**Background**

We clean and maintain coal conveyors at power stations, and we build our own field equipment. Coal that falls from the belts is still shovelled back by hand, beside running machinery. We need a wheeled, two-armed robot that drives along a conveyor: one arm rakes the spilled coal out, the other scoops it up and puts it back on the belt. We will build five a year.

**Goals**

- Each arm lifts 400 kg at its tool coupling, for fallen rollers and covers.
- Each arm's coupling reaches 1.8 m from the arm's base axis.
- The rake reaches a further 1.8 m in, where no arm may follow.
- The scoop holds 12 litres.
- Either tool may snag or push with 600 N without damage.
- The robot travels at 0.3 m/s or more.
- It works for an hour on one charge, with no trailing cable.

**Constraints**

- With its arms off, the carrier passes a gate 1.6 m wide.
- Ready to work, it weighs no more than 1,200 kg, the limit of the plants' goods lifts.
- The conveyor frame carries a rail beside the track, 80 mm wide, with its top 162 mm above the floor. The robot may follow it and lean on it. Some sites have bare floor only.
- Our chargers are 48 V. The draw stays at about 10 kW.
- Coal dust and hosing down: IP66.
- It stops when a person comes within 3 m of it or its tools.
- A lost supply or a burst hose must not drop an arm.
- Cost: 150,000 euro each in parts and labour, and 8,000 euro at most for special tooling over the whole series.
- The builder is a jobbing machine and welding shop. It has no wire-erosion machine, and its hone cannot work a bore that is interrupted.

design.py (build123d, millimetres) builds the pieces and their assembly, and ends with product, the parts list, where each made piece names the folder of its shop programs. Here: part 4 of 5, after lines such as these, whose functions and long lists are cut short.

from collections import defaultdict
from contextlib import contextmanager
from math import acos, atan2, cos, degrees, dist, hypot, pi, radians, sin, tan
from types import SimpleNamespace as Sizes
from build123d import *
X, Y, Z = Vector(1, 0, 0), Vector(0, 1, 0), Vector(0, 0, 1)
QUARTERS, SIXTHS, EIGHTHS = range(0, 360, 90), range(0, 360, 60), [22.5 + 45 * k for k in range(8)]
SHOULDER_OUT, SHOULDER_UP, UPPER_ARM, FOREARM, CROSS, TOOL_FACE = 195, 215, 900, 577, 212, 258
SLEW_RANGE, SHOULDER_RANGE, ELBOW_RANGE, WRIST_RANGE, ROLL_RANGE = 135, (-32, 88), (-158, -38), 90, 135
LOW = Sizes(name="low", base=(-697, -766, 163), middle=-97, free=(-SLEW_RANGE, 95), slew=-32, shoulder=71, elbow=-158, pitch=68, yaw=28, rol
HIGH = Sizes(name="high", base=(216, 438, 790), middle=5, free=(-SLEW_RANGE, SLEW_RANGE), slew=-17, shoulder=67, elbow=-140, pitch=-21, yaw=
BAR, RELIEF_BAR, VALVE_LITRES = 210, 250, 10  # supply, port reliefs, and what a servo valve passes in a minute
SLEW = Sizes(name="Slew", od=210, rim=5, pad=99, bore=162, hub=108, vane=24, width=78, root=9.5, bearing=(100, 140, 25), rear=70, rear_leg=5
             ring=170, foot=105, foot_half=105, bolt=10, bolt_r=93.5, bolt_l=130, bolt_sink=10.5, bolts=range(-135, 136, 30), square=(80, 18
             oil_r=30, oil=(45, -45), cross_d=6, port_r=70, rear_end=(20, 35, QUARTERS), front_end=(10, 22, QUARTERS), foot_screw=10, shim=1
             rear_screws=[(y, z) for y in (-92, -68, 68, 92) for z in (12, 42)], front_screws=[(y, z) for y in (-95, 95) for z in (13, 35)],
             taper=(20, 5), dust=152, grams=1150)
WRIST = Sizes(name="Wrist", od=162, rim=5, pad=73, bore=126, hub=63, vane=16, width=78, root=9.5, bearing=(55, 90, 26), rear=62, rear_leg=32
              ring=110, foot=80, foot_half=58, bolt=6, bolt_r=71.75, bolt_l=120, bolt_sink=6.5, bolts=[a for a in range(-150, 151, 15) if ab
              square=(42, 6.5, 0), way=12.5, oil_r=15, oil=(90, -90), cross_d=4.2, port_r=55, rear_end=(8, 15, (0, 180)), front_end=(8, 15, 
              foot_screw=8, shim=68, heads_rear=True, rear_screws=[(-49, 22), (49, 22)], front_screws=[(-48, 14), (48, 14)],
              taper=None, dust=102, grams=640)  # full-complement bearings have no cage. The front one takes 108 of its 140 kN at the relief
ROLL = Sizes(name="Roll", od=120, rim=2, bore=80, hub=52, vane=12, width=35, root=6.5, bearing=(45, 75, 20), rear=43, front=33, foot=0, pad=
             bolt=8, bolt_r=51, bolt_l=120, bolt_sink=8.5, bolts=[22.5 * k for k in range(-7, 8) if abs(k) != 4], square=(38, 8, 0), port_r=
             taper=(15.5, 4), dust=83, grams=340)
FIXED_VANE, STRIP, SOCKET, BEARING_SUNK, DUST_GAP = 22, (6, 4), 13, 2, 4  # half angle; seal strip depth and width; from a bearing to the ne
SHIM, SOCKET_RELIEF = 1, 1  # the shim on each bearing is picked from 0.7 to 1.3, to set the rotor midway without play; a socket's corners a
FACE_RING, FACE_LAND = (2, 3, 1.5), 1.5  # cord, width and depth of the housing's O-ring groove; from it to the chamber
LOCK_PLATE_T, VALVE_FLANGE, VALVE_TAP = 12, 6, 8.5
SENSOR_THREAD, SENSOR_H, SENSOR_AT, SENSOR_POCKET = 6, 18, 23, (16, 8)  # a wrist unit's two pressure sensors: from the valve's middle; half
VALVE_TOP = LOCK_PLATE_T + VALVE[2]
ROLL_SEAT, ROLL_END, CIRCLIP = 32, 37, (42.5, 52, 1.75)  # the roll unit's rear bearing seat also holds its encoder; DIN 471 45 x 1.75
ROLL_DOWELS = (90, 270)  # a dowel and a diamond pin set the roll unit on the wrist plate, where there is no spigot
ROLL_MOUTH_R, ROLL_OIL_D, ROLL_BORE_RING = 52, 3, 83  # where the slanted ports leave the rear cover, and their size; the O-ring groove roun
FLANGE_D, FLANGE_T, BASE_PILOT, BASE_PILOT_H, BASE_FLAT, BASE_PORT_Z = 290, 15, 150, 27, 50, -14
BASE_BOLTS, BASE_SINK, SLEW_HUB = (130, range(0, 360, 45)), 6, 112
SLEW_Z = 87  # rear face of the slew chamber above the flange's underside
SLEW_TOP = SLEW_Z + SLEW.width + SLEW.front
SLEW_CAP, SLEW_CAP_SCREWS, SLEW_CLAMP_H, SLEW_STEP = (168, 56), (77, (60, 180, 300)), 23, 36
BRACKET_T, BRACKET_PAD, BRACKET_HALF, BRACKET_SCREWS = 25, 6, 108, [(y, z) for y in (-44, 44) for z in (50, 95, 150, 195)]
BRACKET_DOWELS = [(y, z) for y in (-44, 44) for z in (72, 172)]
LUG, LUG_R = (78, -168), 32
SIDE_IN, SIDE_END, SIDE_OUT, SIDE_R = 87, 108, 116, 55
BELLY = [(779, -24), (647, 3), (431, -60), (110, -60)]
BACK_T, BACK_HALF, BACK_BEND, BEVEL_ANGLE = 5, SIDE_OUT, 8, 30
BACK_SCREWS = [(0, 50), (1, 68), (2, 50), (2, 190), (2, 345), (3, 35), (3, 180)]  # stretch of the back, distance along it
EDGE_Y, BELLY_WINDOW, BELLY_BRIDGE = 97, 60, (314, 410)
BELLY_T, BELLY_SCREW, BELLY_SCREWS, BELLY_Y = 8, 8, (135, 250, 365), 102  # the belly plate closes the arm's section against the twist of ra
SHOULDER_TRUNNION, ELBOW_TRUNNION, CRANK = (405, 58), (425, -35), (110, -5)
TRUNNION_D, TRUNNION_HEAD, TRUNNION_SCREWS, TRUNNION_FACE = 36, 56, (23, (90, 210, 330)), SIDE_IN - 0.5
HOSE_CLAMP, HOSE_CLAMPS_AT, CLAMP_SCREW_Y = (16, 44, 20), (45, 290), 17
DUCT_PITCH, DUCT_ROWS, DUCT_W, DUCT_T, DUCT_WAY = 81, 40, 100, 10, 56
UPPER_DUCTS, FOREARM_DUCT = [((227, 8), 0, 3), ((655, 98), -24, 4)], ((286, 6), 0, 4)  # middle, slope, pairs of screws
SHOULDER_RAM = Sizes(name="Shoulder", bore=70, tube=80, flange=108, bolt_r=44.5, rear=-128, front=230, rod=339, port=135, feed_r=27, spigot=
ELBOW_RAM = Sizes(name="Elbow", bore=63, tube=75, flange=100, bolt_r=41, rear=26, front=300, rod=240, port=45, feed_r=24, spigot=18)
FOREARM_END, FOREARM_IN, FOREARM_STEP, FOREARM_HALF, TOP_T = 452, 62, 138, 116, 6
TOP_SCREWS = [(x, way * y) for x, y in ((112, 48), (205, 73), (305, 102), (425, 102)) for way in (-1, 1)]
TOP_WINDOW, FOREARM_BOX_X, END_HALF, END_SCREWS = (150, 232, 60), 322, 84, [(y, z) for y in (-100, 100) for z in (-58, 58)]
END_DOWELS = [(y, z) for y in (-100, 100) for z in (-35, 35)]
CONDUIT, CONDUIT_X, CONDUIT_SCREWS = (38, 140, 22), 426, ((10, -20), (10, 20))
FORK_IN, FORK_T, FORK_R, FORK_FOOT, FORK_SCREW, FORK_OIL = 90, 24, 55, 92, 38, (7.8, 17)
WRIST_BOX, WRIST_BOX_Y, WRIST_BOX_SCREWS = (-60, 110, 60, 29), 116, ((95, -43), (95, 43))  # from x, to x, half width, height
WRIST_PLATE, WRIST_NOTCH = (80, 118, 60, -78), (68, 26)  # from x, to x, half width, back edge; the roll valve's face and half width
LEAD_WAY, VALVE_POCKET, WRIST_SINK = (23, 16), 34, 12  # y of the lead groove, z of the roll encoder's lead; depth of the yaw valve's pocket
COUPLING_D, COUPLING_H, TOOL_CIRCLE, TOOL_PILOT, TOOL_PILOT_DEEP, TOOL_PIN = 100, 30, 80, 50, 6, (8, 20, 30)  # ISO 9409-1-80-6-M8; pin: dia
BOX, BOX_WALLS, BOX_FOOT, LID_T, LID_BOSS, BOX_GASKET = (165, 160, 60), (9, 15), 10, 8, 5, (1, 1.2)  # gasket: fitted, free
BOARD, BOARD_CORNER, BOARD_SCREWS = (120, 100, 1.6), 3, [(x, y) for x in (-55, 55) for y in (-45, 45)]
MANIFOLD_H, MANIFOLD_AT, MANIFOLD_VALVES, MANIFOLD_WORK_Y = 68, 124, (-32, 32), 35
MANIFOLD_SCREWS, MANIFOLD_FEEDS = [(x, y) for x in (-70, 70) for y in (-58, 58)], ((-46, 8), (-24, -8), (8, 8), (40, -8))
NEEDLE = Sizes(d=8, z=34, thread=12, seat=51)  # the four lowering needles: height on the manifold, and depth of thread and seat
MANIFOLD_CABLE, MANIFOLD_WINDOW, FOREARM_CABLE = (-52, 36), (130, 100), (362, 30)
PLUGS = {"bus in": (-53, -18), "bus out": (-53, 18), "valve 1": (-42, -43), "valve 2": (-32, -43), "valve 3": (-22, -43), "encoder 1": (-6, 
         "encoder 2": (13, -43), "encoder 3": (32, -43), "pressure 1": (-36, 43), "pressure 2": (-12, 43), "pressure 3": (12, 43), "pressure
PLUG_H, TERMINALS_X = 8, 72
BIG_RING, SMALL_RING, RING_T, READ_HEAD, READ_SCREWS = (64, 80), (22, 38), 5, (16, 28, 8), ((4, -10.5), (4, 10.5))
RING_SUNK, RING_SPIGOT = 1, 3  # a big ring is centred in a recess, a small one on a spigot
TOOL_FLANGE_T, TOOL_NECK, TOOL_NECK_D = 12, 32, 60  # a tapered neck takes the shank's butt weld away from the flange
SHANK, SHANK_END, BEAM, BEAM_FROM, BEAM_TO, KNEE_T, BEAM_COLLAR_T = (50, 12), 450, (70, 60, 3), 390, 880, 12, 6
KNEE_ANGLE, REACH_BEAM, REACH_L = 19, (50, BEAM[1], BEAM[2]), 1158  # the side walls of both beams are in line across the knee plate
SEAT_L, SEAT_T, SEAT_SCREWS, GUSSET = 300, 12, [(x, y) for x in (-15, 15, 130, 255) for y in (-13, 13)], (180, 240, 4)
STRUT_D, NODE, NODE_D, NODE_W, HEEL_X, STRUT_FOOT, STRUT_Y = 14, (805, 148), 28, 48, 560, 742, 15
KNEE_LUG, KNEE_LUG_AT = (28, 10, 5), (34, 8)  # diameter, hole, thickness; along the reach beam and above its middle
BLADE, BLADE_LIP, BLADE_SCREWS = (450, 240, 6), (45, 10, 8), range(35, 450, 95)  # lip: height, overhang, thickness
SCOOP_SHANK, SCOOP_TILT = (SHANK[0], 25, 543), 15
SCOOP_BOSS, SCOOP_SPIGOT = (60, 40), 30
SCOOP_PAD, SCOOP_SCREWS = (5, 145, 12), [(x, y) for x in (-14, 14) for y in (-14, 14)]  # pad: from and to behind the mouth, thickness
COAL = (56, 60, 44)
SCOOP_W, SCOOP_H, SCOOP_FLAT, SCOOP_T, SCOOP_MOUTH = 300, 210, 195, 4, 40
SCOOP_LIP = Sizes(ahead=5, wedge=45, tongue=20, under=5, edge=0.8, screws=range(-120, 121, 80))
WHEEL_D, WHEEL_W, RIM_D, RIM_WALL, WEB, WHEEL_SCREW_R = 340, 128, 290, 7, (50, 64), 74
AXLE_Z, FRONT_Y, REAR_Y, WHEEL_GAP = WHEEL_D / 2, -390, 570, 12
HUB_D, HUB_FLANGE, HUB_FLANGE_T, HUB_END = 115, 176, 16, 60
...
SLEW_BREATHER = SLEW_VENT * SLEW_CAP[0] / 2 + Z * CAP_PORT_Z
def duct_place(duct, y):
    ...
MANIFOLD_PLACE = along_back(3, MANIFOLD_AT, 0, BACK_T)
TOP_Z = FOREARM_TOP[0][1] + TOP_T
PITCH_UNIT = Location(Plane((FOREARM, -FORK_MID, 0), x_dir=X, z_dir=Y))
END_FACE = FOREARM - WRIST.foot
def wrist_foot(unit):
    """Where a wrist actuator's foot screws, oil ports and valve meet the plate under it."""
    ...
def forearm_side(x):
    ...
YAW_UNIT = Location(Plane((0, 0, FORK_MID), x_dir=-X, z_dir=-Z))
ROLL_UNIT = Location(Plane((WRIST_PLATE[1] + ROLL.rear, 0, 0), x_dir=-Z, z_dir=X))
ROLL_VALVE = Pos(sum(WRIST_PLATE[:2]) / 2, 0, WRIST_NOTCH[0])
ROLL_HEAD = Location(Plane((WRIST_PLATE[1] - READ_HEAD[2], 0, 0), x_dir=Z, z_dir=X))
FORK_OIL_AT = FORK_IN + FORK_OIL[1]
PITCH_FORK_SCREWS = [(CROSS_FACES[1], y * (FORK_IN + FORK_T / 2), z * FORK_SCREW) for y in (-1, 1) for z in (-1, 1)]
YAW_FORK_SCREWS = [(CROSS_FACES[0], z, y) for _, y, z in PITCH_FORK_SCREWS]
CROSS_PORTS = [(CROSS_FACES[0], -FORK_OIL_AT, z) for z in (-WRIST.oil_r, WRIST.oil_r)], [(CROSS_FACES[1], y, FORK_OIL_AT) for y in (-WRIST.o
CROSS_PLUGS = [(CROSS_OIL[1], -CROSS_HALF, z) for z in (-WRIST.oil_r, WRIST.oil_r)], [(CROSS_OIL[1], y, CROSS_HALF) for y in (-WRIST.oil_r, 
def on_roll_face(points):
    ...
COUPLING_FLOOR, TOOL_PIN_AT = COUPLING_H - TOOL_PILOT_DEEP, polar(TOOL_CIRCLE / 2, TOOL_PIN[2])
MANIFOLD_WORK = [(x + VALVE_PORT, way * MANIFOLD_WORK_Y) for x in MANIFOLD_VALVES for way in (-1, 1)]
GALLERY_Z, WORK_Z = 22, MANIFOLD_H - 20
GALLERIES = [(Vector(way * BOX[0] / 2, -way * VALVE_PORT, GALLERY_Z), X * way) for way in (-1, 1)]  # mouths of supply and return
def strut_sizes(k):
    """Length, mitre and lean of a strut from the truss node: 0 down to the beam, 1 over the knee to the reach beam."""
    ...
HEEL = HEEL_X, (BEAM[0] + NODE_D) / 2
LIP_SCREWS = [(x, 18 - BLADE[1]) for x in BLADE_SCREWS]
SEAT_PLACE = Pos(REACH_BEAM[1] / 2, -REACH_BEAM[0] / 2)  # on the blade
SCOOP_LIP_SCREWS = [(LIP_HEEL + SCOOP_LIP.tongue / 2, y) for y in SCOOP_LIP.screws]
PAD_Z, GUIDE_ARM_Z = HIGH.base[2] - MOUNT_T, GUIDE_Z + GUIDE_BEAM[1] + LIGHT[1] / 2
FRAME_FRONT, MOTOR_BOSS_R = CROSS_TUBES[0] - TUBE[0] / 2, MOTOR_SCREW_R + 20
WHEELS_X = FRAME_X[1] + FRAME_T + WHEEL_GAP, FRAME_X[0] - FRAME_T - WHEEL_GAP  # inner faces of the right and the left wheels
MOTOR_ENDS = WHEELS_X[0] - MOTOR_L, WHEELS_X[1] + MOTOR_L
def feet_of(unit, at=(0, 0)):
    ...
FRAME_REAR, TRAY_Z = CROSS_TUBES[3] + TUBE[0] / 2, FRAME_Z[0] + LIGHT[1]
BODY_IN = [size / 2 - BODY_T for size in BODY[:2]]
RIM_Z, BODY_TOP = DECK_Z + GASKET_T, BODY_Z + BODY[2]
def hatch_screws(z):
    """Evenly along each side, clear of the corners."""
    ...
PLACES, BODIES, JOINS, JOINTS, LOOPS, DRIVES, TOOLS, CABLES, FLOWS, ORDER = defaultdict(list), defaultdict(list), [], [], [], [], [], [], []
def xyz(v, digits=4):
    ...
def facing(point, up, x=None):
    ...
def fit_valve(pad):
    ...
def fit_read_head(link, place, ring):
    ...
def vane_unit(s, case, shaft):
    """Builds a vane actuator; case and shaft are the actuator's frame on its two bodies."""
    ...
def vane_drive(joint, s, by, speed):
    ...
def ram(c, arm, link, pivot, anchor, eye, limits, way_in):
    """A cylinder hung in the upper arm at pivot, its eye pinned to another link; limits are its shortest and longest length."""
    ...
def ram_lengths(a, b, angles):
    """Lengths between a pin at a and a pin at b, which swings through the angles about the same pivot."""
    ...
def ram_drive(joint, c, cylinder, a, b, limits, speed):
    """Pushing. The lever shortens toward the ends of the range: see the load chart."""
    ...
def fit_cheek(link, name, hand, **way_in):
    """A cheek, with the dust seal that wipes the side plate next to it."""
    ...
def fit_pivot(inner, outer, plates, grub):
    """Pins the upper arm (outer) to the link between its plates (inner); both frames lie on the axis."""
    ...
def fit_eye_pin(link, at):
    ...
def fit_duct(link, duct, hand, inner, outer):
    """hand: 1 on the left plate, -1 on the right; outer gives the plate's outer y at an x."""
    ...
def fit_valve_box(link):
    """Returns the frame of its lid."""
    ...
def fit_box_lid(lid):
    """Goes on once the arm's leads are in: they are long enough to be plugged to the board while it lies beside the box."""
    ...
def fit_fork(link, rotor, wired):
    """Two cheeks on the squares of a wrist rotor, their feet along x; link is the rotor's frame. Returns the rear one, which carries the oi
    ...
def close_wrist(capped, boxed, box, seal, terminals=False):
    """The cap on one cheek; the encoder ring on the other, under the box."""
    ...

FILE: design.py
def fit_scraper(tool, flange):
    """tool: x along the shank, z up."""
    along = lambda x: facing(X * x, X, Z)
    shank = tool.put("Scraper shank", along(TOOL_NECK), X, 10, weld=flange)
    collars = [tool.put("Beam collar", along(x), X, 70, weld=shank) for x in (BEAM_FROM, SHANK_END - BEAM_COLLAR_T)]
    beam = tool.put("Scraper beam", along(BEAM_FROM), X, 80, weld=collars)  # the inner collar through two plug welds
    knee = tool.put("Knee plate", along(BEAM_TO), X, 10, weld=beam)
    bent = tool.at(Pos(X=BEAM_TO + KNEE_T) * Rot(0, -KNEE_ANGLE, 0))
    reach = bent.put("Reach beam", along(0), X, 20, weld=knee)
    node = tool.at(Pos(NODE[0], 0, NODE[1]))
    for way in (Y, -Y):
        bent.put("Knee lug", facing(Vector(KNEE_LUG_AT[0], 0, KNEE_LUG_AT[1]) + way * REACH_BEAM[1] / 2, way), way, 10, weld=reach)
    struts = [node.put(name, Rot(0, -strut_sizes(k)[2], 0) * facing((0, y, -NODE_D / 2), -Z, X), Z, 20, weld=(beam, reach)[k])
              for name, k, y in (("Middle strut", 0, -STRUT_Y), ("Middle strut", 0, STRUT_Y), ("Front strut", 1, 0))]
    nodes = [tool.put("Truss node", facing((x, -NODE_W / 2, z), Y), Y, 60, weld=under) for (x, z), under in ((NODE, struts), (HEEL, beam))]
    to_heel = Vector(HEEL[0] - NODE[0], 0, HEEL[1] - NODE[1]).normalized()
    node.put("Long strut", facing(to_heel * NODE_D / 2, to_heel), Y.cross(to_heel), 40, weld=nodes)
    blade = bent.at(facing((REACH_L + SEAT_T, -REACH_BEAM[1] / 2, REACH_BEAM[0] / 2), X, Y))
    seat = blade.put("Blade seat", SEAT_PLACE * Pos(Z=-SEAT_T), travel=10, weld=reach)
    bent.put("Blade gusset", Pos(REACH_L, REACH_BEAM[1] / 2, -GUSSET[2] / 2), Z, 40, weld=[reach, seat])
    blade.put("Blade", travel=10)
    blade.at(SEAT_PLACE).screws(6, 16, on_z(SEAT_SCREWS, BLADE[2]), Z, "Countersunk screw")
    blade.put("Blade lip", Pos(Z=-BLADE_LIP[2]), -Z, 10)
    blade.put("Lip strip", Pos(Z=-BLADE_LIP[2] - BLADE[2]), -Z, 10)
    blade.screws(6, 20, on_z(LIP_SCREWS, -BLADE_LIP[2] - BLADE[2]), -Z)


def fit_scoop(tool, flange):
    end = TOOL_NECK + SCOOP_SHANK[2]
    shank = tool.put("Scoop shank", facing(X * TOOL_NECK, X, Y), X, 10, weld=flange)
    tool.put("Scoop boss", facing(X * end, X, Y), X, SCOOP_SPIGOT + 5, weld=shank)
    scoop = tool.at(Pos(X=end + SCOOP_BOSS[1]) * Rot(0, 0, -SCOOP_TILT) * facing((0, -SCOOP_MOUTH, 0), -X, Y))
    inside = scoop.at(Pos(Z=-SCOOP_T - SCOOP_PAD[2]))
    with scoop.group("scoop", -Z, 10):
        shell = scoop.put("Scoop shell")
        pad = inside.put("Scoop pad", way=-X, travel=SCOOP_PAD[1] + 10, weld=shell)
        for y, way in ((SCOOP_W / 2, Y), (SCOOP_T - SCOOP_W / 2, -Y)):
            scoop.put("Scoop side", Location(side(y)), way, 10, weld=[shell, pad])
        scoop.put("Scoop lip", Pos(Z=-SCOOP_H - SCOOP_LIP.under), -Z, 10)
        scoop.screws(5, 8, on_z(SCOOP_LIP_SCREWS, SCOOP_T - SCOOP_H), Z, "Countersunk screw")
    inside.at(Pos(X=SCOOP_MOUTH)).screws(8, 30, on_z(SCOOP_SCREWS, 0), -Z, "Countersunk screw")
    below = [shell] * 4
    for layer, ys in enumerate(((-110, -46, 18, 82), (-108, -44, 20, 84), (-110, -46, 18))):
        below = [scoop.put("Coal", Pos(50 + 10 * layer, y, SCOOP_T - SCOOP_H + layer * COAL[2]), -X, 100, rests=under) for y, under in zip(ys, below)]


def fit_side_plate(upper, name, hand):
    with upper.group("side plate", Y, 60):
        side_plate = upper.put(name)
        for duct in UPPER_DUCTS:
            fit_duct(upper, duct, hand, SIDE_IN, lambda x: SIDE_OUT)
        for x, z in (SHOULDER_TRUNNION, ELBOW_TRUNNION):
            pin = upper.at(facing((x, hand * SIDE_OUT, z), Y * hand, X) * Rot(0, 0, 90 + 90 * hand))
            pin.put("Trunnion pin", travel=85)
            pin.screws(4, 12, circle_of(*TRUNNION_SCREWS, 5), Z, "Countersunk screw")
    return side_plate


def fit_manifold(manifold):
    with manifold.group("manifold", Z, 30):
        manifold.put("Manifold seal", Pos(MANIFOLD_CABLE), -Z, 15, press=manifold.put("Manifold"))
        for mouth, out in GALLERIES:
            manifold.each("Drilling plug", [mouth], out)
        for way in (-1, 1):
            manifold.each("Drilling plug", [(x, way * BOX[1] / 2, WORK_Z) for x, y in MANIFOLD_WORK if way * y > 0], Y * way)
            manifold.each("Lowering needle", [(x, way * BOX[1] / 2, NEEDLE.z) for x, y in MANIFOLD_WORK if way * y > 0], Y * way, NEEDLE.seat + 5)
        manifold.each("Hose fitting", on_z([*MANIFOLD_WORK, *MANIFOLD_FEEDS[2:]], 0), -Z)
        manifold.each("Main fitting", on_z(MANIFOLD_FEEDS[:2], 0), -Z)
        manifold.each("Pressure sensor", on_z(MANIFOLD_WORK, MANIFOLD_H), Z)
        for x in MANIFOLD_VALVES:
            fit_valve(manifold.at(Pos(x, 0, MANIFOLD_H)))
        lid = fit_valve_box(manifold.at(Pos(Z=MANIFOLD_H)))
    manifold.screws(6, 16, on_z(MANIFOLD_SCREWS, -BACK_T), -Z)
    return lid


def build_forearm(n, forearm, pitch_rotor):
    """Builds the forearm on its pitch unit, and returns the frame of its box's lid, and the pitch rotor."""
    screws, ports, _ = wrist_foot(PITCH_UNIT)
    back = X * (END_FACE - FOREARM_END)
    with forearm.group("pitch unit", X, 30):
        vane_drive(n + "pitch", WRIST, by := vane_unit(WRIST, forearm.at(PITCH_UNIT), pitch_rotor), 45)
        forearm.port_rings(ports, -X)
        forearm.put("Forearm end", way=-X, travel=40)
        forearm.screws(8, 40, [p - back for p in screws], -X, sunk=20)
        forearm.each("Hose fitting", [p - back for p in ports], -X)
        forearm.dowels([(FOREARM_END, y, z) for y, z in END_DOWELS], -X)
    for hand, name in ((1, "Forearm cheek left"), (-1, "Forearm cheek right")):
        with forearm.group("forearm cheek", -X, 40):
            fit_cheek(forearm, name, hand)
            fit_duct(forearm, FOREARM_DUCT, hand, FOREARM_IN, forearm_side)
    forearm.screws(10, 50, [(END_FACE, y, z) for y, z in END_SCREWS], X, sunk=11)
    top = forearm.put("Forearm top", way=Z - X, travel=40)
    forearm.screws(5, 16, on_z(TOP_SCREWS, TOP_Z), Z, "Countersunk screw")
    forearm.put("Forearm seal", Pos(*FOREARM_CABLE, TOP_Z - TOP_T), travel=15, press=top)
    lid = fit_valve_box(forearm.at(Pos(FOREARM_BOX_X, 0, TOP_Z)))
    conduit = forearm.at(Pos(CONDUIT_X, 0, TOP_Z))
    conduit.put("Conduit cover", travel=70)
    conduit.screws(5, 22, on_z(CONDUIT_SCREWS, CONDUIT[2]), Z, sunk=6)
    return lid, by[1]


def build_arm(arm, chassis, fit_tool):
    """Builds one arm from its base out, and returns its base and the way of its bus cable."""
    n = arm.name + " "
    base = chassis.at(Pos(arm.base) * Rot(0, 0, arm.middle + 180))
    turret = chassis.at(Pos(arm.base) * Rot(0, 0, arm.slew), n + "turret")
    shoulder = turret.at(Pos(SHOULDER_OUT, 0, SHOULDER_UP))
    upper = shoulder.at(Rot(0, -arm.shoulder, 0), n + "upper arm")
    elbow = upper.at(Pos(X=UPPER_ARM))
    forearm = elbow.at(Rot(0, -arm.elbow, 0), n + "forearm")
    fork = forearm.at(Pos(X=FOREARM) * Rot(0, -arm.pitch, 0), n + "fork")
    wrist = fork.at(Pos(X=CROSS) * Rot(0, 0, arm.yaw), n + "wrist")
    hand = wrist.at(Rot(arm.roll, 0, 0), n + "tool")
    unfolded = {n + "elbow": ELBOW_RANGE[1] - arm.elbow}  # the long tools need the elbow open before slew and wrist swing through their ranges
    base.joint(n + "slew", turret.body, Z, arm.free, arm.slew - arm.middle, after=unfolded)
    shoulder.joint(n + "shoulder", upper.body, -Y, SHOULDER_RANGE, arm.shoulder)
    elbow.joint(n + "elbow", forearm.body, -Y, ELBOW_RANGE, arm.elbow)
    forearm.joint(n + "pitch", fork.body, -Y, (-WRIST_RANGE, WRIST_RANGE), arm.pitch, X * FOREARM, after=unfolded)
    fork.joint(n + "yaw", wrist.body, Z, (-WRIST_RANGE, WRIST_RANGE), arm.yaw, X * CROSS, after=unfolded)
    wrist.joint(n + "roll", hand.body, X, (-ROLL_RANGE, ROLL_RANGE), arm.roll, X * ROLL_UNIT.position.X)

    # slew unit and shoulder bracket
    slew_case = turret.at(Pos(Z=SLEW_Z) * Rot(0, 0, 180))
    slew_cap = slew_case.at(Pos(Z=SLEW_TOP - SLEW_Z))
    with base.group("slew unit", Z, 40):
        vane_drive(n + "slew", SLEW, by := vane_unit(SLEW, slew_case, base.at(Pos(Z=SLEW_Z))), 30)
        with base.group("base flange", -Z, 30):
            base.put("Base seal", Pos(Z=-BASE_PILOT_H), -Z, 15, press=base.put("Base flange", press=by[1]))
            base.port_rings(oil_holes(SLEW, SOCKET_FLOOR), Z)
            base.each("Main fitting", BASE_PORTS, X)
        base.screws(20, 55, end_screws(SLEW.rear_end, -BASE_PILOT_H), -Z, sunk=BASE_SINK)
        clamp = base.put("Slew clamp", Pos(Z=SLEW_TOP - BEARING_SUNK + SHIM), travel=20)
        top = SLEW_TOP - BEARING_SUNK + SHIM + SLEW_CLAMP_H - RING_SUNK
        base.screws(10, 25, end_screws(SLEW.front_end, top), Z)
        base.put("Big encoder ring", Pos(Z=top), travel=15, glue=clamp)
        with slew_cap.group("slew cap", Z, 40):
            slew_cap.put("Slew cap seal", facing(Vector(SLEW_CABLE) + X * 8, X, Y), -X, 20, press=slew_cap.put("Slew cap"))
            slew_cap.put("Slew cap ring", Pos(Z=-FACE_RING[2] / 2), -Z, 10)
            fit_read_head(slew_cap, SLEW_HEAD, BIG_RING)
            slew_cap.each("Breather", [SLEW_BREATHER], SLEW_VENT)
        slew_cap.screws(5, 60, circle_of(*SLEW_CAP_SCREWS, SLEW_CAP[1]), Z, sunk=6)
    base.screws(12, 30, circle_of(*BASE_BOLTS, FLANGE_T), Z, sunk=BASE_SINK)
    turret.port_rings([(SLEW.foot, y, z) for y, z in BRACKET_PORTS], X)
    for port, outlet in zip(BASE_PORTS, BRACKET_FITTINGS):  # supply and return, from the base through the rotary union
        FLOWS.append({"of": "oil", "bar": BAR, "in": base.point(port), "out": turret.point(outlet), "bore": 4})
    with turret.group("shoulder bracket", X, 60):
        turret.put("Shoulder plate")
        turret.each("Main fitting", BRACKET_FITTINGS, X)
        turret.dowels([(BRACKET_X, y, z) for y, z in BRACKET_DOWELS], X)
        for way, name in ((1, "Shoulder cheek left"), (-1, "Shoulder cheek right")):
            fit_cheek(shoulder, name, way, way=X, travel=30)
        turret.screws(12, 35, [(SLEW.foot, y, z) for y, z in BRACKET_SCREWS], -X, sunk=13)
    turret.screws(10, 40, [(BRACKET_X + BRACKET_PAD, y, z) for y, z in BRACKET_FIXINGS[0]], X, sunk=11)
    turret.screws(10, 35, [(BRACKET_X, y, z) for y, z in BRACKET_FIXINGS[1]], X, sunk=10)

    # upper arm, closed round its two cylinders and the forearm
    manifold, plates = upper.at(MANIFOLD_PLACE), []
    to_pin = Vector(ELBOW_TRUNNION) - X * UPPER_ARM
    pitch_rotor = fork.at(Pos(X=-FOREARM) * PITCH_UNIT)
    with upper.group("arm", X, 450):
        plates.append(fit_side_plate(upper, "Side plate right", -1))
        lift = ram(SHOULDER_RAM, arm, upper, SHOULDER_TRUNNION, shoulder, LUG, ram_lengths(LUG, SHOULDER_TRUNNION, SHOULDER_RANGE), (-Y, 150))
        with forearm.group("forearm", Y, 250):
            wrist_lid, pitch_shaft = build_forearm(n, forearm, pitch_rotor)
            fold = ram(ELBOW_RAM, arm, upper, ELBOW_TRUNNION, forearm, CRANK, ram_lengths(to_pin, CRANK, ELBOW_RANGE), (X, 120))
            fit_eye_pin(forearm, CRANK)
        plates.append(fit_side_plate(upper, "Side plate left", 1))
        upper.put("Belly plate", Pos(Z=BELLY[2][1] - BELLY_T), -Z, 10)
        for y in (-BELLY_Y, BELLY_Y):
            upper.screws(BELLY_SCREW, 20, [(x, y, BELLY[2][1] - BELLY_T) for x in BELLY_SCREWS], -Z, "Countersunk screw")
        with upper.group("back cover", Z, 60):
            upper.put("Back cover")
            for at in HOSE_CLAMPS_AT:
                clamp = upper.at(along_back(2, at))
                clamp.put("Hose clamp", way=-Z, travel=10)
                clamp.screws(4, 25, [(0, y, -HOSE_CLAMP[2]) for y in (-CLAMP_SCREW_Y, CLAMP_SCREW_Y)], -Z)
            arm_lid = fit_manifold(manifold)
        for screw in BACK_SCREWS:
            upper.at(along_back(*screw)).screws(5, 16, [(0, y, BACK_T) for y in (-EDGE_Y, EDGE_Y)], Z, "Countersunk screw")
        elbow_cap = fit_pivot(forearm, elbow, plates, Z)
    ram_drive(n + "shoulder", SHOULDER_RAM, lift, LUG, SHOULDER_TRUNNION, SHOULDER_RANGE, 20)
    ram_drive(n + "elbow", ELBOW_RAM, fold, to_pin, CRANK, ELBOW_RANGE, 25)
    shoulder_cap = fit_pivot(shoulder, upper, plates, -Z)
    fit_eye_pin(shoulder, LUG)

    # double fork, yaw unit and roll unit
    pitch_cheeks = fit_fork(pitch_rotor, pitch_shaft, 0)
    pitch_box = forearm.at(facing((FOREARM, WRIST_BOX_Y, 0), Y, -X))
    close_wrist(*pitch_cheeks, pitch_box, "Pitch box seal")
    screws, ports, _ = wrist_foot(YAW_UNIT)
    yaw_rotor, roll_case, roll_rotor = fork.at(Pos(X=CROSS) * YAW_UNIT), wrist.at(ROLL_UNIT), hand.at(ROLL_UNIT)
    yaw_box, face = wrist.at(Pos(Z=WRIST_BOX_Y)), roll_rotor.at(Pos(Z=TOOL_FACE - ROLL_UNIT.position.X))
    with fork.group("wrist", X, 30):
        vane_drive(n + "yaw", WRIST, yaw := vane_unit(WRIST, wrist.at(YAW_UNIT), yaw_rotor), 45)
        wrist.port_rings(ports, X)
        with wrist.group("closed roll unit", X, 50):
            far = WRIST_PLATE[1]
            block = wrist.put("Wrist plate")
            fit_valve(wrist.at(ROLL_VALVE))
            wrist.put("Roll lead seal", facing((far - 22, *LEAD_WAY), X), X, 25, press=block)
            fit_read_head(wrist, ROLL_HEAD, SMALL_RING)
            wrist.port_rings([(far, p.Y, ROLL_MOUTH_R) for p in ports], X)
            wrist.put("Roll bore ring", facing(X * (far - FACE_RING[2] / 2), X), X, 15)
            wrist.dowels(on_roll_face(dowel_holes(ROLL, 0, ROLL_DOWELS)), X)
            with roll_case.group("roll unit", Z, 20):
                vane_drive(n + "roll", ROLL, roll := vane_unit(ROLL, roll_case, roll_rotor), 90)
                roll_rotor.put("Circlip", Pos(Z=ROLL_SEAT - ROLL.rear - ROLL.bearing[2] - SHIM - CIRCLIP[2]), -Z, 25)
                roll_rotor.put("Small encoder ring", Pos(Z=-ROLL_END - RING_T), -Z, 20, glue=roll[1])
            roll_case.screws(ROLL.bolt, ROLL.bolt_l, circle_of(ROLL.bolt_r, ROLL.bolts, ROLL.width + ROLL.front), Z, sunk=ROLL.bolt_sink)
            coupling = face.put("Tool coupling", Pos(Z=-COUPLING_H), travel=20, press=roll[1])
            face.put("Coupling screw", Pos(Z=-TOOL_PILOT_DEEP), travel=45)
        wrist.screws(8, 40, [p + X * (far - WRIST_PLATE[0]) for p in screws], X, sunk=WRIST_SINK)
        yaw_cheeks = fit_fork(yaw_rotor, yaw[1], 1)
        close_wrist(*yaw_cheeks[::-1], yaw_box, "Yaw box seal", terminals=True)
        with fork.group("cross plate", -X, 15):
            fork.put("Cross plate")
            for seats, plugs, up, out in zip(CROSS_PORTS, CROSS_PLUGS, (-X, X), (-Y, Z)):
                fork.port_rings(seats, up, "Fork ring")
                fork.each("Drilling plug", plugs, out)
        fork.screws(10, 35, YAW_FORK_SCREWS, -X, sunk=10.5)
    for pair in (PITCH_FORK_SCREWS[:2], PITCH_FORK_SCREWS[2:]):
        fork.screws(10, 35, pair, X, sunk=10.5)
    arm_board, wrist_board = fit_box_lid(arm_lid), fit_box_lid(wrist_lid)
    with face.group("tool", Z, 15):
        flange = face.put("Tool flange")
        fit_tool(hand.at(Pos(X=TOOL_FACE)), flange)
        face.put("Tool pin", Pos(*TOOL_PIN_AT, TOOL_FLANGE_T - TOOL_PIN[1]), -Z, 25, press=flange)
    for angle in SIXTHS:
        face.screws(8, 25, circle_of(TOOL_CIRCLE / 2, [angle], TOOL_FLANGE_T), Z)
    # The arm's own rating, close in. The two arms share one carrier, so the controller limits them together: from all twelve joint angles, and the loads
    # that the cylinders' pressures give, it sums their moments about each tipping line. It stops an outward move, even of an empty arm, when the whole
    # centre of mass comes within 50 of a line or a load reaches three quarters of what tips. The guide rollers count only while both rail switches see the rail.
    # Load chart in kg, by radius from the slew axis, with the other arm empty and folded, at its worst slew:
    # high arm at 0.6, 0.9, 1.2 and 1.6 m: over the conveyor and on the rail 400, 400, 325, 215; any way on a bare floor 110, 50, 25, 5;
    # low arm at 1.0, 1.4, 1.7 and 2.0 m: within 15 degrees of the left 215, 135, 95, 70; any way 80, 40, 25, 5.
    # The levers shorten toward the ends of the ranges: 3.2 kNm at the shoulder's top, 2.3 and 4.1 kNm at the elbow's two ends.
    TOOLS.append({"on": coupling, "at": face.point(), "payload_kg": 400})
    return base, route_arm(**locals())

def weld_chassis(c):
    upright = lambda x: Location(Plane.YZ.offset(x))
    lying = lambda x, y, z, way: facing((x, y, z), way, Y if way == X else X)
    left = c.put("Side frame", upright(FRAME_X[0] - FRAME_T))
    tubes = [c.put("Cross tube" if k else "Front bar", lying(FRAME_X[0], y, sum(FRAME_Z) / 2, X), X, 10, weld=left) for k, y in enumerate(CROSS_TUBES)]
    right = c.put("Side frame", upright(FRAME_X[1]), X, 10, weld=tubes)
    for frame, x, way in ((left, FRAME_X[0] - FRAME_T - GUARD_T, -X), (right, FRAME_X[1] + FRAME_T, X)):
        c.put("Wheel guard", Pos(0, FRONT_Y, AXLE_Z) * upright(x), way, 10, weld=frame)
    posts = [c.put("Post", Pos(x, y, FRAME_Z[1]), weld=tube) for x in POSTS_X for y, tube in zip(CROSS_TUBES[:3], tubes)]
    floor = c.put("Floor plate", Pos(Z=FRAME_Z[1]), weld=tubes[:3])
    c.put("Side panel", upright(POSTS_X[0] + TUBE[0] / 2 + 6), weld=floor)
    arms = [c.put("Front arm", lying(x, FRAME_FRONT, FRONT_Z + 1.5 * LIGHT[0], -Y), -Y, weld=tubes[0]) for x in FRONT_ARMS]
    mount = c.put("Low mount", Pos(LOW.base) * Rot(0, 0, LOW.middle + 180) * Pos(Z=-LOW_MOUNT_T), -Y, weld=[tubes[0], arms[0], left])
    c.put("Slew stop", Pos(LOW.base) * Rot(0, 0, LOW.middle + LOW.free[1] + 1) * Pos(SLEW.foot + 5, BRACKET_HALF), weld=mount)
    tail = [c.put("Tray arm", lying(x, FRAME_REAR, TRAY_Z - LIGHT[1] / 2, Y), Y, weld=tubes[3]) for x in TRAY_ARMS]
    c.put("Battery tray", Pos(*BATTERY.at, TRAY_Z), weld=tail)
    beams = [c.put("Front beam", lying(FRONT_X[0], y, FRONT_Z + LIGHT[0] / 2, X), -Z, weld=arms) for y in FRONT_BEAMS]
    c.put("Front tie", lying(FRONT_X[1] - LIGHT[0] / 2, FRONT_BEAMS[0] + LIGHT[0] / 2, FRONT_Z + LIGHT[0] / 2, Y), weld=beams)
    c.put("Skid plate", Pos(Z=FRONT_Z - SKID_T), -Z, weld=beams)
    c.put("Stop post", Pos(STOP_POST_X, FRAME_FRONT + LIGHT[0] / 2, FRAME_Z[1]), weld=tubes[0])
    web = c.put("Rear web", upright(FRAME_X[1]), weld=right)
    reaches = [c.put("Guide arm", lying(FRAME_X[1], y, GUIDE_ARM_Z, X), X, weld=post) for y, post in zip(CROSS_TUBES[1:3], posts[4:])]
    skirt = c.put("Skirt", upright(SKIRT_X), X, 220, weld=reaches)
    deck = c.put("Deck", Pos(Z=BODY_Z), weld=[*posts, web, skirt])
    column = c.put("Pedestal", Pos(*HIGH.base[:2], DECK_Z), weld=deck)
    for name, way, (width, height, _) in (("Main beam", -1, HEAVY), ("Deck beam", 1, TUBE)):
        c.put(name, lying(-DECK_BEAM_L / 2, HIGH.base[1] + way * (PEDESTAL[0] + width) / 2, DECK_Z + height / 2, X), weld=[deck, column])
    c.put("High mount", Pos(HIGH.base) * Rot(0, 0, HIGH.middle + 180) * Pos(Z=-MOUNT_T), weld=column)
    beam = c.put("Guide beam", lying(GUIDE_X, GUIDE_Y[0], GUIDE_Z + GUIDE_BEAM[1] / 2, Y), -Z, weld=reaches)
    outside = GUIDE_X + GUIDE_BEAM[0] / 2
    lugs = [[c.put("Roller lug", Pos(0, y, ROLLER_Z) * upright(x), -Z, weld=beam) for x in (outside - GUIDE_BEAM[0] - ROLLER_LUG[1], outside)] for y in ROLLERS_Y]
    block = c.put("Guard block", Pos(0, GUARD_BLOCK_Y, GUIDE_Z + GUIDE_BEAM[1] / 2) * upright(outside), X, weld=beam)
    c.put("Spill guard", upright(outside + ROLLER_LUG[1]), X, weld=[block, lugs[0][1]])
    return deck, column, lugs


def fit_wheel(c, name, x, y, out):
    axle = c.at(facing((x, y, AXLE_Z), out, Y))
    wheel = axle.at(body=name)
    c.joint(name, name, X, at=(x, y, AXLE_Z))
    axle.step(by := [axle.place("Wheel motor"), wheel.place("Wheel motor output")], Z, MOTOR_L + 10)
    DRIVES.append({"joint": name, "by": by, "rated": 400, "peak": 450, "speed": 135, "brake": True})  # 14.4 L/min for all four
    for at in circle_of(MOTOR_SCREW_R, CORNERS, -WHEEL_GAP - FRAME_T):  # each comes up from below, beside the motor
        way_out = [-out * 31, Vector(0, at[0] / 2, -abs(at[0]) / 2), -Z * AXLE_Z]
        axle.step([axle.place("Screw M10x30", facing(at, -Z))], -Z, 0, path=[xyz(move) for move in way_out])
    if y == FRONT_Y:
        wheel.put("Hub cap", Pos(Z=HUB_END), travel=20)
        wheel.screws(5, 70, circle_of(*HUB_CAP_SCREWS, HUB_END + HUB_CAP_H), Z, sunk=8)
    with wheel.group("wheel", Z, 140):
        tread = wheel.put("Tyre", travel=135, glue=wheel.put("Wheel rim"))
    wheel.screws(12, 30, circle_of(WHEEL_SCREW_R, SIXTHS, WEB[1]), Z, beyond=70)
    return [name, tread]


def build_carrier(c):
    """Builds chassis, wheels, supply and body, and returns the wheels' joints and tyres."""
    deck, pedestal, roller_lugs = weld_chassis(c)
    for name, y, lugs in zip(("front roller", "rear roller"), ROLLERS_Y, roller_lugs):
        c.at(body=name).put("Guide roller", facing((GUIDE_X - GUIDE_BEAM[0] / 2 + 0.5, y, ROLLER_Z), X), -Z, 80)
        c.put("Roller pin", facing((GUIDE_X - GUIDE_BEAM[0] / 2 - ROLLER_LUG[1], y, ROLLER_Z), X), -X, 122, press=lugs)
        c.joint(name, name, X, at=(GUIDE_X, y, ROLLER_Z))
    hung = [("Cooler", COOLER, (*COOLER.at, BODY_Z), 0, 8), *[("Radar", RADAR, (*at, BODY_Z), look + 90, 5) for at, look in RADARS],
            *[("Rail switch", RAIL_SWITCH, (GUIDE_X, y, GUIDE_Z), 0, 4) for y in RAIL_SWITCHES_Y]]
    for name, unit, at, angle, d in hung:
        under = c.at(Pos(at) * Rot(0, 0, angle) * Rot(180, 0, 0))
        way, travel = (-Y, 720) if unit is COOLER else (Z, 20)  # the cooler slides in from the rear
        under.put(name, way=way, travel=travel)
        under.screws(d, 10, on_z(feet_of(unit), UNIT_FOOT), Z, beyond=unit.size[2])
    c.put("Battery", Pos(*BATTERY.at, TRAY_Z + TRAY[2]), Z, 650)
    c.screws(6, 10, on_z(feet_of(BATTERY, BATTERY.at), TRAY_Z + TRAY[2] + UNIT_FOOT), Z)
    sides = list(zip(("right", "left"), WHEELS_X, (X, -X)))
    wheels = [fit_wheel(c, f"{end} {hand} wheel", x, y, out) for end, y in (("front", FRONT_Y), ("rear", REAR_Y)) for hand, x, out in sides]
    for name, at in GROMMETS.items():
        c.put(name, Pos(*at, BODY_Z), travel=25, press=deck)
    for out in [Vector(polar(1, angle)) for angle in PEDESTAL_HOLES]:
        c.put("Pedestal grommet", Pos(*HIGH.base[:2], DECK_Z + PEDESTAL_HOLE_Z) * facing(out * (PEDESTAL[0] / 2 - PEDESTAL[1]), out), out, 15, press=pedestal)
    for name, unit in (("Power unit", POWER_UNIT), ("Tank", TANK), ("Main controller", CONTROLLER), ("Valve block", VALVE_BLOCK), ("Accumulator", ACCUMULATOR)):
        c.put(name, Pos(*unit.at, DECK_Z), travel=350)
        c.screws(8, 10, on_z(feet_of(unit, unit.at), DECK_Z + UNIT_FOOT), Z)
        if unit is TANK:
            c.at(Pos(*unit.at, DECK_Z)).each("Temperature sensor", [OIL_SENSOR_AT], X)
    c.put("Tilt sensor", Pos(*TILT_SENSOR.at, DECK_Z))
    c.screws(5, 10, on_z(feet_of(TILT_SENSOR, TILT_SENSOR.at), DECK_Z + UNIT_FOOT), Z)
    c.put("Body gasket", Pos(Z=DECK_Z - GASKET_SQUEEZE / 2), travel=350)
    with c.group("body", Z, 360):
        shell = c.put("Body shell", Pos(Z=BODY_Z))
        ends = [c.put(name, Pos(Z=BODY_Z) * Location(side(y)), way, 10, weld=shell) for name, y, way in (("Body front", -BODY_IN[1], -Y), ("Body rear", BODY[1] / 2, Y))]
        for way, end in zip((-1, 1), ends):
            c.put("Long rim bar", Pos(way * RIM_X, 0, RIM_Z), -Z, 30, weld=shell)
            c.put("Short rim bar", Pos(0, way * RIM_Y, RIM_Z) * Rot(0, 0, 90), -Z, 30, weld=end)
        c.put("Hatch frame", Pos(Z=BODY_TOP - BODY_T - HATCH_FRAME[2]), -Z, 30, weld=shell)
        c.put("Mount seal", Pos(*HIGH.base[:2], BODY_TOP - BODY_T - MOUNT_SEAL[2]), -Z, 30, glue=shell)
        for at, out in STOP_BUTTONS:
            button = c.at(facing(at, out))
            button.put("Stop button", travel=50)
            button.put("Button nut", Pos(Z=-BODY_T - 5), -Z, 45)
        c.put("Antenna", Pos(*ANTENNA_AT, BODY_TOP), travel=20)
        c.put("Antenna nut", Pos(*ANTENNA_AT, BODY_TOP - BODY_T - 5), -Z, 20)
    for way in (X, -X, Y, -Y):
        c.screws(6, 20, [p for p in on_z(BODY_SCREWS, BODY_Z) if Vector(p).dot(way) in (RIM_X, RIM_Y)], -Z)
    hatch = c.at(Pos(Z=BODY_TOP - BODY_T + GASKET_T))
    hatch.put("Hatch gasket", Pos(Z=-GASKET_T - GASKET_SQUEEZE / 2), travel=10)
    with hatch.group("hatch", Z, PULL_CUP[2] + 10):
        sheet = hatch.put("Hatch")
        for at in PULLS_AT:
            hatch.put("Pull cup", Pos(*at, -PULL_CUP[2]), -Z, 10, weld=sheet)
    hatch.screws(4, 12, hatch_screws(HATCH_T), Z, "Countersunk screw")
    return wheels


# ================================================================ hoses and cables
HOSE_D, MAIN_HOSE_D, SUCTION_D, BATTERY_D, BUS_D, LEAD_D, WRIST_CABLE_D = 8, 10, 28, 14, 5, 2.5, 4
SHOULDER_LOOP = (BRACKET_X + 4, BRACKET_X + 37, 180)  # x of both legs of a lead's slack behind the shoulder pin, and z of its foot
RUBBER, CORD = "black rubber", "dark grey plastic"


def cable(d, *stops, finish=CORD):
    """A hose or cable along (link, corner, corner, ...) in turn, each corner rounded to 3.2 diameters."""
    way = [(link.body, Vector(link.point(p))) for link, *points in stops for p in points]
    runs = [b[1] - a[1] for a, b in zip(way, way[1:])]
    through = [(*way[0], runs[0])]
    for (body, corner), before, after in zip(way[1:], runs, runs[1:]):
        lead = 3.2 * d * tan(radians(before.get_angle(after)) / 2)
        ends = [(corner - before.normalized() * lead, before), (corner + after.normalized() * lead, after)]
        through += [(body, *end) for end in ends] if lead > 1 else [(body, corner, after)]
    through.append((*way[-1], runs[-1]))
    CABLES.append({"d": d, "finish": finish, "through": [[body, xyz(p), xyz(heading.normalized())] for body, p, heading in through]})


def hose(d, *stops):
    cable(d, *stops, finish=RUBBER)


def backward(link, *points):
    return (link, *points[::-1])


def socket(board, name, rise=20):
    """The last stretch of a cable, into a socket of a valve board."""
    return board, (*PLUGS[name], BOARD[2] + PLUG_H + rise), (*PLUGS[name], BOARD[2] + PLUG_H)


def slack(box, z, hand=1, start=0):
    """A service loop round the inside of a valve box, which ends at the row of sockets on one side."""
    return (box, *[(64 * u, 56 * v * hand, z) for u, v in ((-1, -1), (1, -1), (1, 1))[start:]])


def fitting(manifold, at, drop=45):
    return manifold, (*at, -16), (*at, -16 - drop)


def through_seal(name, k, at, *heights):
    """Points on the k-th lead of a cable seal that stands at (x, y)."""
    x, y, _ = CABLE_SEALS[name][2][k]
    return [(at[0] + x, at[1] + y, z) for z in heights]


def duct_way(link, duct, inner, depth, hand, row=0):
    """In at one hole of a duct's cover and out at the other."""
    half = (duct[2] - 1) * DUCT_PITCH / 2
    reach = [(-half - 11, -12), (7 - half, depth), (half - 7, depth), (half + 11, -12)]
    return (link.at(duct_place(duct, hand * inner)), *[(x, hand * y, row) for x, y in reach])


def shoulder_loop(y, top):
    """Hangs between the cheeks, and pays out as the arm is lowered."""
    back, front, foot = SHOULDER_LOOP
    return (back, y, top), (back, y, foot), (front, y, foot), (front, y, SHOULDER_UP + 25)


def pin_way(cap, inner, *onward):
    """From a pivot's read head down the hollow pin."""
    return (cap, (SMALL_RING[0] / 2, 0, 31), (0, 0, 31), (0, 0, 10)), (inner, (0, -24, 0), (-32, -24, 0), *onward)


def cheek_way(cheek):
    """From a wrist rotor's bore over into the drilling of a fork cheek."""
    return cheek, (0, 0, FORK_T + 22), (28, 0, FORK_T + 22), (28, 0, FORK_OIL[1])


def route_hoses(turret, upper, manifold, forearm, lift, fold, **_):
    work = dict(zip(("lower", "lift", "fold", "open"), MANIFOLD_WORK))
    for k, ((x, y, z), port) in enumerate(zip(BRACKET_FITTINGS, wrist_foot(PITCH_UNIT)[1])):  # supply and return; their slack lies in a bow between the cheeks
        feed, onward = MANIFOLD_FEEDS[k], MANIFOLD_FEEDS[2 + k]
        clamped = [along_back(2, at, feed[1], -HOSE_CLAMP[2] / 2).position for at in (15, 350)]
        bow, riser, top = [size + 12 * k for size in (x + 88, x + 12, 146)]
        hose(MAIN_HOSE_D, (turret, (x + 16, y, z), (bow, y, z), (bow, feed[1], top), (riser, feed[1], top), (riser, feed[1], SHOULDER_UP + 20)),
             (upper, (118, feed[1], 51), *clamped), backward(*fitting(manifold, feed, 44)))
        y = onward[1]
        hose(HOSE_D, fitting(manifold, onward, 54 - 14 * k), (upper, (UPPER_ARM - 10, y, 42)),
             (forearm, (-44, y, -4), (-8, y, 40), (150, y, 44), (330, port.Y, port.Z), (FOREARM_END - 16, port.Y, port.Z)))
    to_cap = lambda ram, back: (ram.tube, ram.cap_port - Z * back, ram.cap_port)
    to_gland = lambda ram: (ram.tube, ram.gland_port + ram.mouth * 34, ram.gland_port)
    hose(HOSE_D, fitting(manifold, work["lift"], 75), to_cap(lift, 40))
    hose(HOSE_D, fitting(manifold, work["lower"]), (upper, (620, -72, 150), (330, -72, 120)), to_gland(lift))
    hose(HOSE_D, fitting(manifold, work["open"], 74), (upper, (640, 68, 85), (358, 68, 110), (358, 68, -35)), to_cap(fold, 29))
    hose(HOSE_D, fitting(manifold, work["fold"], 56), (upper, (590, -36, 84), (590, -68, 30)), to_gland(fold))


def route_leads(turret, shoulder, upper, manifold, forearm, shoulder_cap, elbow_cap, arm_board, **_):
    """The slew, shoulder and elbow axes to the board on the upper arm; returns the way of the bus from the slew axis."""
    hole = lambda k, end: (manifold, *through_seal("Manifold seal", k, MANIFOLD_CABLE, -40, end))
    cap_y, (bus_z, lead_z) = -SLEW_CABLE[1], [SLEW_TOP + SLEW_CABLE[2] + z for _, z, _ in CABLE_SEALS["Slew cap seal"][2]]
    near, far = UPPER_DUCTS
    ducts = lambda hand, row: [duct_way(upper, near, SIDE_IN, 14, hand, row), (upper, (352 - row, 80 * hand, 96 + row)), duct_way(upper, far, SIDE_IN, 14, hand, row)]
    top, valve_end = manifold.at(Pos(Z=MANIFOLD_H)), SLEW.pad + VALVE_TOP
    plugged = lambda k, name: [hole(k, MANIFOLD_H + 20 + 3 * k), slack(top, 20 + 3 * k), socket(arm_board, name, 14)]
    to_board = lambda row, k, name: [(upper, (60, -26, 24 + row)), *ducts(-1, row), (upper, (800, -40, 70 + row)), *plugged(k, name)]
    valve_z, (back, _, foot) = SLEW_Z + SLEW.width / 2, SHOULDER_LOOP
    bow = [(x, -20, z) for x, z in ((SHOULDER_OUT + 10, valve_z - 6), (SHOULDER_OUT + 10, foot), (back + 6, foot), (back + 6, SHOULDER_UP + 25))]
    cable(LEAD_D, (turret, (valve_end, 0, valve_z), (valve_end + 12, 0, valve_z), *bow), *to_board(4, 0, "valve 1"))
    cable(LEAD_D, (turret, (-BIG_RING[0] / 2, 0, lead_z - 7), (-20, -8, lead_z - 6), (0, cap_y, lead_z), (SLEW.foot, cap_y, lead_z), (SLEW.foot + 12, -28, lead_z), *shoulder_loop(-28, lead_z)), *to_board(0, 1, "encoder 1"))
    cable(LEAD_D, *pin_way(shoulder_cap, shoulder, (-32, -24, -50), (-54, -24, -50), (-54, -24, 30)), *to_board(-4, 2, "encoder 2"))
    cable(LEAD_D, *pin_way(elbow_cap, forearm, (-30, -24, -30)), (upper, (UPPER_ARM - 60, -20, 40)), *plugged(3, "encoder 3"))
    for k, x in enumerate(MANIFOLD_VALVES):
        cable(2, (top, (x, -13, LOCK_PLATE_T + 12), (x, -26, LOCK_PLATE_T + 12), (x, -50, 33 + 3 * k)), slack(top, 33 + 3 * k, start=1), socket(arm_board, f"valve {k + 2}", 12))
    for k, (x, y) in enumerate(MANIFOLD_WORK):
        across = [(6 * k - 6, -26, 28), (6 * k - 6, 46, 28)] * (y < 0)
        cable(2, (top, (x, y, 18), (x, y, 28), *across), slack(top, 39 + k, -1, 1), socket(arm_board, f"pressure {k + 1}", 12))
    bus = lambda k, name: [hole(k, MANIFOLD_H + 6 * k - 12), (top, (-20, 56, 6 * k - 16)), slack(top, 6 * k - 16, -1, 1), (top, (-64, -56, 6 * k - 16)), socket(arm_board, name, 24)]
    onward = [*[backward(*stop) for stop in bus(5, "bus out")[::-1]], (upper, (UPPER_ARM - 10, 22, 42))]
    return [(turret, (0, 0, bus_z - 6), (12, cap_y, bus_z), (SLEW.foot, cap_y, bus_z), *shoulder_loop(26, bus_z)), (upper, (60, 24, 30)), *ducts(1, 0), (upper, (800, 48, 80)), *bus(4, "bus in")], onward


def route_wrist(bus, forearm, fork, wrist, wrist_board, pitch_box, yaw_box, pitch_cheeks, yaw_cheeks, **_):
    top = forearm.at(Pos(FOREARM_BOX_X, 0, TOP_Z))
    plugged = lambda k, name: [(forearm, *through_seal("Forearm seal", k, FOREARM_CABLE, 30, TOP_Z + 22)), slack(top, 8 + 5 * k), socket(wrist_board, name, 22)]
    cable(BUS_D, *bus, (forearm, (-42, 22, -4), (-8, 22, 40), (150, 22, 42), (200, 50, 20), (300, 50, 20)), *plugged(0, "bus in"))
    valve, way_x, valve_end = wrist_foot(PITCH_UNIT)[2], WRIST_BOX_SCREWS[0][0], WRIST.pad + VALVE_TOP
    to_box = lambda z: (forearm, (FOREARM_END - 25, 33, z), (FOREARM - way_x - 1, 33, z), (FOREARM - way_x + 1, FOREARM_HALF - 8, z))
    cable(LEAD_D, (forearm, (FOREARM - valve_end, valve.Y, 0), (FOREARM_END - 30, valve.Y, 0)), *plugged(1, "valve 1"))
    cable(LEAD_D, (pitch_box, (BIG_RING[1] / 2 + 8, 2.5, 9), (way_x - 1, 2.5, 16)), backward(*to_box(2.5)), *plugged(2, "encoder 1"))
    tips = lambda unit: [(unit * Pos(Vector(p) - X * SENSOR_H)).position for p in sensor_holes(WRIST)]
    for k, tip in enumerate(tips(PITCH_UNIT)):
        cable(2, (forearm, tip, (FOREARM_END - 30, tip.Y, tip.Z)), (forearm, *through_seal("Forearm seal", 4 + k, FOREARM_CABLE, 30, TOP_Z + 28 + 3 * k)),
              slack(top, 28 + 3 * k, -1), socket(wrist_board, f"pressure {k + 1}", 12))
    across = FORK_FOOT + 7.5
    for name in ("valve 2", "valve 3", "encoder 3", "pressure 3", "pressure 4"):  # tails of the wrist cable, which splits at its plug
        cable(2, (wrist_board, (*PLUGS["encoder 2"], BOARD[2] + PLUG_H + 8)), socket(wrist_board, name, 8))
    cable(WRIST_CABLE_D, *[backward(*stop) for stop in plugged(3, "encoder 2")[::-1]], to_box(-2), (pitch_box, (way_x - 1, -2, 22), (0, 0, 22), (0, 0, 0)),
          cheek_way(pitch_cheeks[0][0]), (fork, (across, -FORK_OIL_AT, 0), (across, -80, 0), (across, 0, -80), (across, 0, -FORK_OIL_AT)),
          backward(*cheek_way(yaw_cheeks[1][0])), (yaw_box, (0, 0, 0), (0, 0, 22), (TERMINALS_X - 16, 0, 22), (TERMINALS_X - 3, 0, 14)))
    ways = [through_seal("Yaw box seal", k, (way_x, 0), 11, -6.4) for k in range(5)]
    down = lambda k: (yaw_box, (TERMINALS_X + 6, ways[k][0][1], 11), *ways[k])
    near, (lead_y, lead_z), valve_z = WRIST_PLATE[0], LEAD_WAY, wrist_foot(YAW_UNIT)[2].Z
    groove_way = lambda deep, y, z: ((near + deep, y, WRIST_NOTCH[0] + VALVE_TOP + 1.6), (near + deep, y, z))
    head_x = WRIST_PLATE[1] - READ_HEAD[2] / 2
    cable(2, (yaw_box, (TERMINALS_X - 6, 6, 9), (BIG_RING[1] / 2 + 8, 6, 9)))
    cable(2, down(0), (wrist, (*ways[0][0][:2], WRIST_NOTCH[0] + VALVE_TOP)))
    cable(2, down(1), (wrist, *groove_way(6.5, lead_y + 1.5, valve_z), (near + 20, lead_y + 1, valve_z), (near + 20, 13, valve_z)))
    cable(2, down(2), (wrist, *groove_way(4, lead_y - 0.5, lead_z), (near + 13, lead_y, lead_z), (head_x, lead_y, lead_z), (head_x, READ_HEAD[1] / 2, lead_z)))
    for k, tip in enumerate(tips(YAW_UNIT)):
        z = valve_z - 14 + 3 * k
        cable(2, down(3 + k), (wrist, *groove_way(1.5 + 2.5 * k, lead_y + 1.5, z), (near + 27 - 3 * k, lead_y + 1, z), tip + X * (16 - 3 * k), tip))


def route_arm(**links):
    """Lays an arm's hoses and leads, and returns the way of its bus from the base to the first board."""
    route_hoses(**links)
    bus, onward = route_leads(**links)
    route_wrist(onward, **links)
    return bus


def face_of(unit, u, v, z, along=0):
    """A point on a unit's case: u or v is -1 or 1 for the face, and along moves it in that face."""
    return unit.at[0] + u * unit.size[0] / 2 + along * abs(v), unit.at[1] + v * unit.size[1] / 2 + along * abs(u), z


def drop(name, k, top, bottom):
    """Down through one of the leads of a seal in the deck."""
    return through_seal(name, k, GROMMETS[name], top, bottom)


def motor_way(y, hand, k):
    """Along the floor into a wheel motor's end: k is 0 or 1 for its hoses, 2 for its speed sensor's lead. Those of the front pair dive under the floor plate."""
    end, inward, ahead = MOTOR_ENDS[hand], 2 * hand - 1, 1 if y == REAR_Y else -1
    x, port_y, z = end + inward * (60, 72, 48)[k], y + ahead * (-1, 1, 0)[k] * MOTOR_PORT, AXLE_Z + ahead * (MOTOR_PORT + 15 * (k == 2))
    lane, turn_y = -30 - 34 * hand - 12 * k, -255 + 34 * hand + 12 * k
    dive = [(lane, 0, 190), (lane, CROSS_TUBES[1] - 35, 190), (lane, turn_y, z), (x, turn_y - 55, z)]
    return *(dive if y == FRONT_Y else [(x, CROSS_TUBES[2] + 35, z)]), (x, port_y, z), (end, port_y, z)


def route_carrier(c, low, high):
    (low_base, low_bus), (high_base, high_bus) = low, high
    block, box, tank, cooler = [lambda *a, unit=unit: face_of(unit, *a) for unit in (VALVE_BLOCK, CONTROLLER, TANK, COOLER)]
    pump_y, pump_z = POWER_UNIT.at[1] - PUMP_D / 2, DECK_Z + POWER_UNIT.size[2] - POWER_UNIT.size[1] / 2
    front, rear, battery, middle, to_cooler = GROMMETS
    hole = lambda r, k: Vector(*HIGH.base[:2], DECK_Z + PEDESTAL_HOLE_Z) + Vector(polar(r, PEDESTAL_HOLES[k]))
    hose(SUCTION_D, (c, tank(0, 1, pump_z, 80), (-185, 280, pump_z), (-5, 295, pump_z), (-5, pump_y, pump_z)))
    hose(PUMP_HOSE_D, (c, (50, pump_y, pump_z), (50, 330, pump_z), (110, 250, 545), block(0, 1, 545, -60)))
    hose(MAIN_HOSE_D, (c, block(-1, 0, 518, -50), (-20, 80, 518), (-20, ACCUMULATOR.at[1], 518), face_of(ACCUMULATOR, 1, 0, 518)))
    port, under_mount = lambda y: (BASE_FLAT + 16, y, BASE_PORT_Z), -LOW_MOUNT_T - MAIN_HOSE_D / 2 - 2
    from_block = lambda name, k, top, bottom: (block(-1, 0, top, drop(name, k, top, top)[0][1] - VALVE_BLOCK.at[1]), *drop(name, k, top, bottom))
    for k, way in enumerate((-1, 1)):  # supply and return of each arm and of each wheel motor
        y = BASE_PORTS[k][1]
        hose(MAIN_HOSE_D, (high_base, port(y), (BASE_FLAT + 53, y, BASE_PORT_Z), (BASE_FLAT + 44, y / 3, -90)),
             (c, hole(45, 2 * k), hole(165, 2 * k), (160 + 75 * k, 230, 545), block(0, 1, 545, 75 * k - 10)))
        hose(MAIN_HOSE_D, (low_base, port(y), (BASE_FLAT + 30, y, BASE_PORT_Z), (108, y, under_mount), (165 - 14 * k, y, under_mount)),
             (c, (-590 + 14 * k, -604 - 14 * k, 104), (-545 - 6 * k, -505 - 12 * k, 104), (-470, -505 - 12 * k, 150), (22 + 12 * k, -505 - 12 * k, 150), (22 + 12 * k, -505 - 12 * k, 330),
              *drop(front, k, 500, 395)[::-1], (-2 - 36 * k, 90 + 14 * k, 500 - 18 * k), block(-1, 0, 500 - 18 * k, 14 * k - 40)))
        for hand in (0, 1):
            place = 2 * hand + k
            hose(MAIN_HOSE_D, (c, *from_block(rear, place, 490 + 13 * place, 236 - 12 * place), *motor_way(REAR_Y, hand, k)))
            hose(MAIN_HOSE_D, (c, *from_block(middle, place, 490 + 13 * hand, 202 - 12 * k + 24 * hand), *motor_way(FRONT_Y, hand, k)))
    # The return runs through the cooler and then the motor's jacket to the tank; the pump's case has a drain of its own.
    motor_y, drain = POWER_UNIT.at[1] - POWER_UNIT.size[1] / 2, Vector(15, POWER_UNIT.at[1], pump_z + PUMP_D / 2)
    jacket = [(-130, POWER_UNIT.at[1] - u, pump_z + v) for u, v in (polar(POWER_UNIT.size[1] / 2 + out, 30) for out in (40, 0))]
    hose(RETURN_HOSE_D, (c, *from_block(to_cooler, 0, 542, 380), (-80, 270, 380), cooler(0, -1, 380, 110)))
    hose(RETURN_HOSE_D, (c, cooler(0, -1, 340, 80), (-110, 280, 340), *drop(to_cooler, 1, 620, 340)[::-1], *jacket))
    hose(RETURN_HOSE_D, (c, (TANK.at[0] - 120, motor_y, pump_z), tank(0, 1, pump_z, -120)))
    hose(MAIN_HOSE_D, (c, drain, drain + Z * 45, (TANK.at[0] + 115, 250, drain.Z + 45), tank(0, 1, drain.Z + 45, 115)))
    for k, way in enumerate((-1, 1)):  # 48 V: battery to controller, and controller to power unit
        lower, higher = drop(battery, k, 360, 540)
        x = -470 + 9 * way
        cable(BATTERY_D, (c, face_of(BATTERY, 0, -1, 360, x - BATTERY.at[0]), (x, 235 + 4 * way, 360), lower, higher, box(-1, 0, 540, lower[1] - CONTROLLER.at[1])), finish="orange plastic")
        cable(BATTERY_D, (c, box(0, 1, 610, 9 * way - 115), (55 + 9 * way, 50, 610), (-40, 270 + 9 * way, 690), (-250 - 9 * way, 270 + 9 * way, 690),
                          (-250 - 9 * way, POWER_UNIT.at[1] - 55, 690)), finish="orange plastic")
    cable(6, (c, box(0, 1, 540), block(0, -1, 540)))
    cable(4, (c, box(-1, 0, 600, -70), tank(1, 0, 600, -180)))
    probe = Vector(*TANK.at, DECK_Z) + Vector(OIL_SENSOR_AT) + X * OIL_SENSOR_H
    cable(4, (c, probe, probe + X * 20, (probe.X + 20, probe.Y, 560), box(-1, 0, 560, probe.Y - CONTROLLER.at[1])))
    lid = lambda x, z: ((x, -60, DECK_Z + CONTROLLER.size[2]), (x, -60, z))
    cable(6, (c, *lid(60, 700), (-20, 300, 715), (-210, 320, 685), (-210, POWER_UNIT.at[1] - 55, 685)))  # the inverter's command and thermistor
    cable(BUS_D, (c, *lid(110, 730), (50, 60, 735), (50, 560, 735), (*ANTENNA_AT, 735), (*ANTENNA_AT, BODY_TOP - 14)))  # coaxial
    cable(4, (c, box(0, -1, 465, 80), face_of(TILT_SENSOR, 0, 1, 465)))
    behind, beside = [Vector(at) - out * 45 for at, out in STOP_BUTTONS]
    cable(BUS_D, (c, box(0, 1, 620, -85), (85, 30, 620), (20, 220, 720), (20, 555, 720), (behind.X, 555, 680), behind - Y * 50, behind))
    cable(BUS_D, (c, box(0, -1, beside.Z, -110), (60, beside.Y, beside.Z), beside))
    row = lambda name: {front: -95, rear: 95, middle: 103}[name]
    down = lambda name, k, n, z: (box(-1, 0, 570 + 8 * n, row(name)), (0, CONTROLLER.at[1] + row(name), 570 + 8 * n), *drop(name, k, 570 + 8 * n, z))
    plug_z = BODY_Z - 15
    leads = ((front, 6, 0, []), (front, 5, 1, [(115, -490)]), (front, 4, 3, []), (middle, 7, 0, [(20, 200), (180, 300)]), (middle, 6, 1, [(10, 210), (170, 310)]),
             (rear, 5, 0, []), (rear, 6, 1, []))
    for (at, look), (name, k, n, by) in zip(RADARS, leads):
        cable(4, (c, *down(name, k, n, plug_z), *on_z(by, plug_z), *[Vector(*at, plug_z) - Vector(polar(RADAR.size[1] / 2 + r, look)) for r in (25, 0)]))
    for y, (name, k, n, by) in zip(RAIL_SWITCHES_Y, ((front, 2, 4, [(-20, -160), (410, -160)]), (middle, 8, 4, [(20, 200), (200, 440), (410, 440)]))):
        cable(4, (c, *down(name, k, n, GUIDE_Z + 20), *on_z(by, GUIDE_Z + 20), (410, y, GUIDE_Z - 14), (GUIDE_X - RAIL_SWITCH.size[0] / 2, y, GUIDE_Z - 14)))
    cable(4, (c, *down(rear, 4, 2, 410), (-70, 300, 410), cooler(0, -1, 410, 120)))
    for hand in (0, 1):  # speed sensors
        cable(4, (c, *down(rear, 7 + hand, 3 + hand, 250), *motor_way(REAR_Y, hand, 2)))
        cable(4, (c, *down(middle, 4 + hand, 2 + hand, 250), *motor_way(FRONT_Y, hand, 2)))
    cable(BUS_D, (c, box(0, 1, 600, 100), (270, 200, 600), hole(190, 1), hole(0, 1)), (high_base, (0, 0, 100)), *high_bus)
    cable(BUS_D, (c, *down(front, 3, 2, 395), (46, -517, 330), (46, -517, 136), (-470, -517, 136), (-548, -511, 94), (-583, -611, 94)),
          (low_base, (158, 0, -47), (0, 0, -47), (0, 0, 100)), *low_bus)
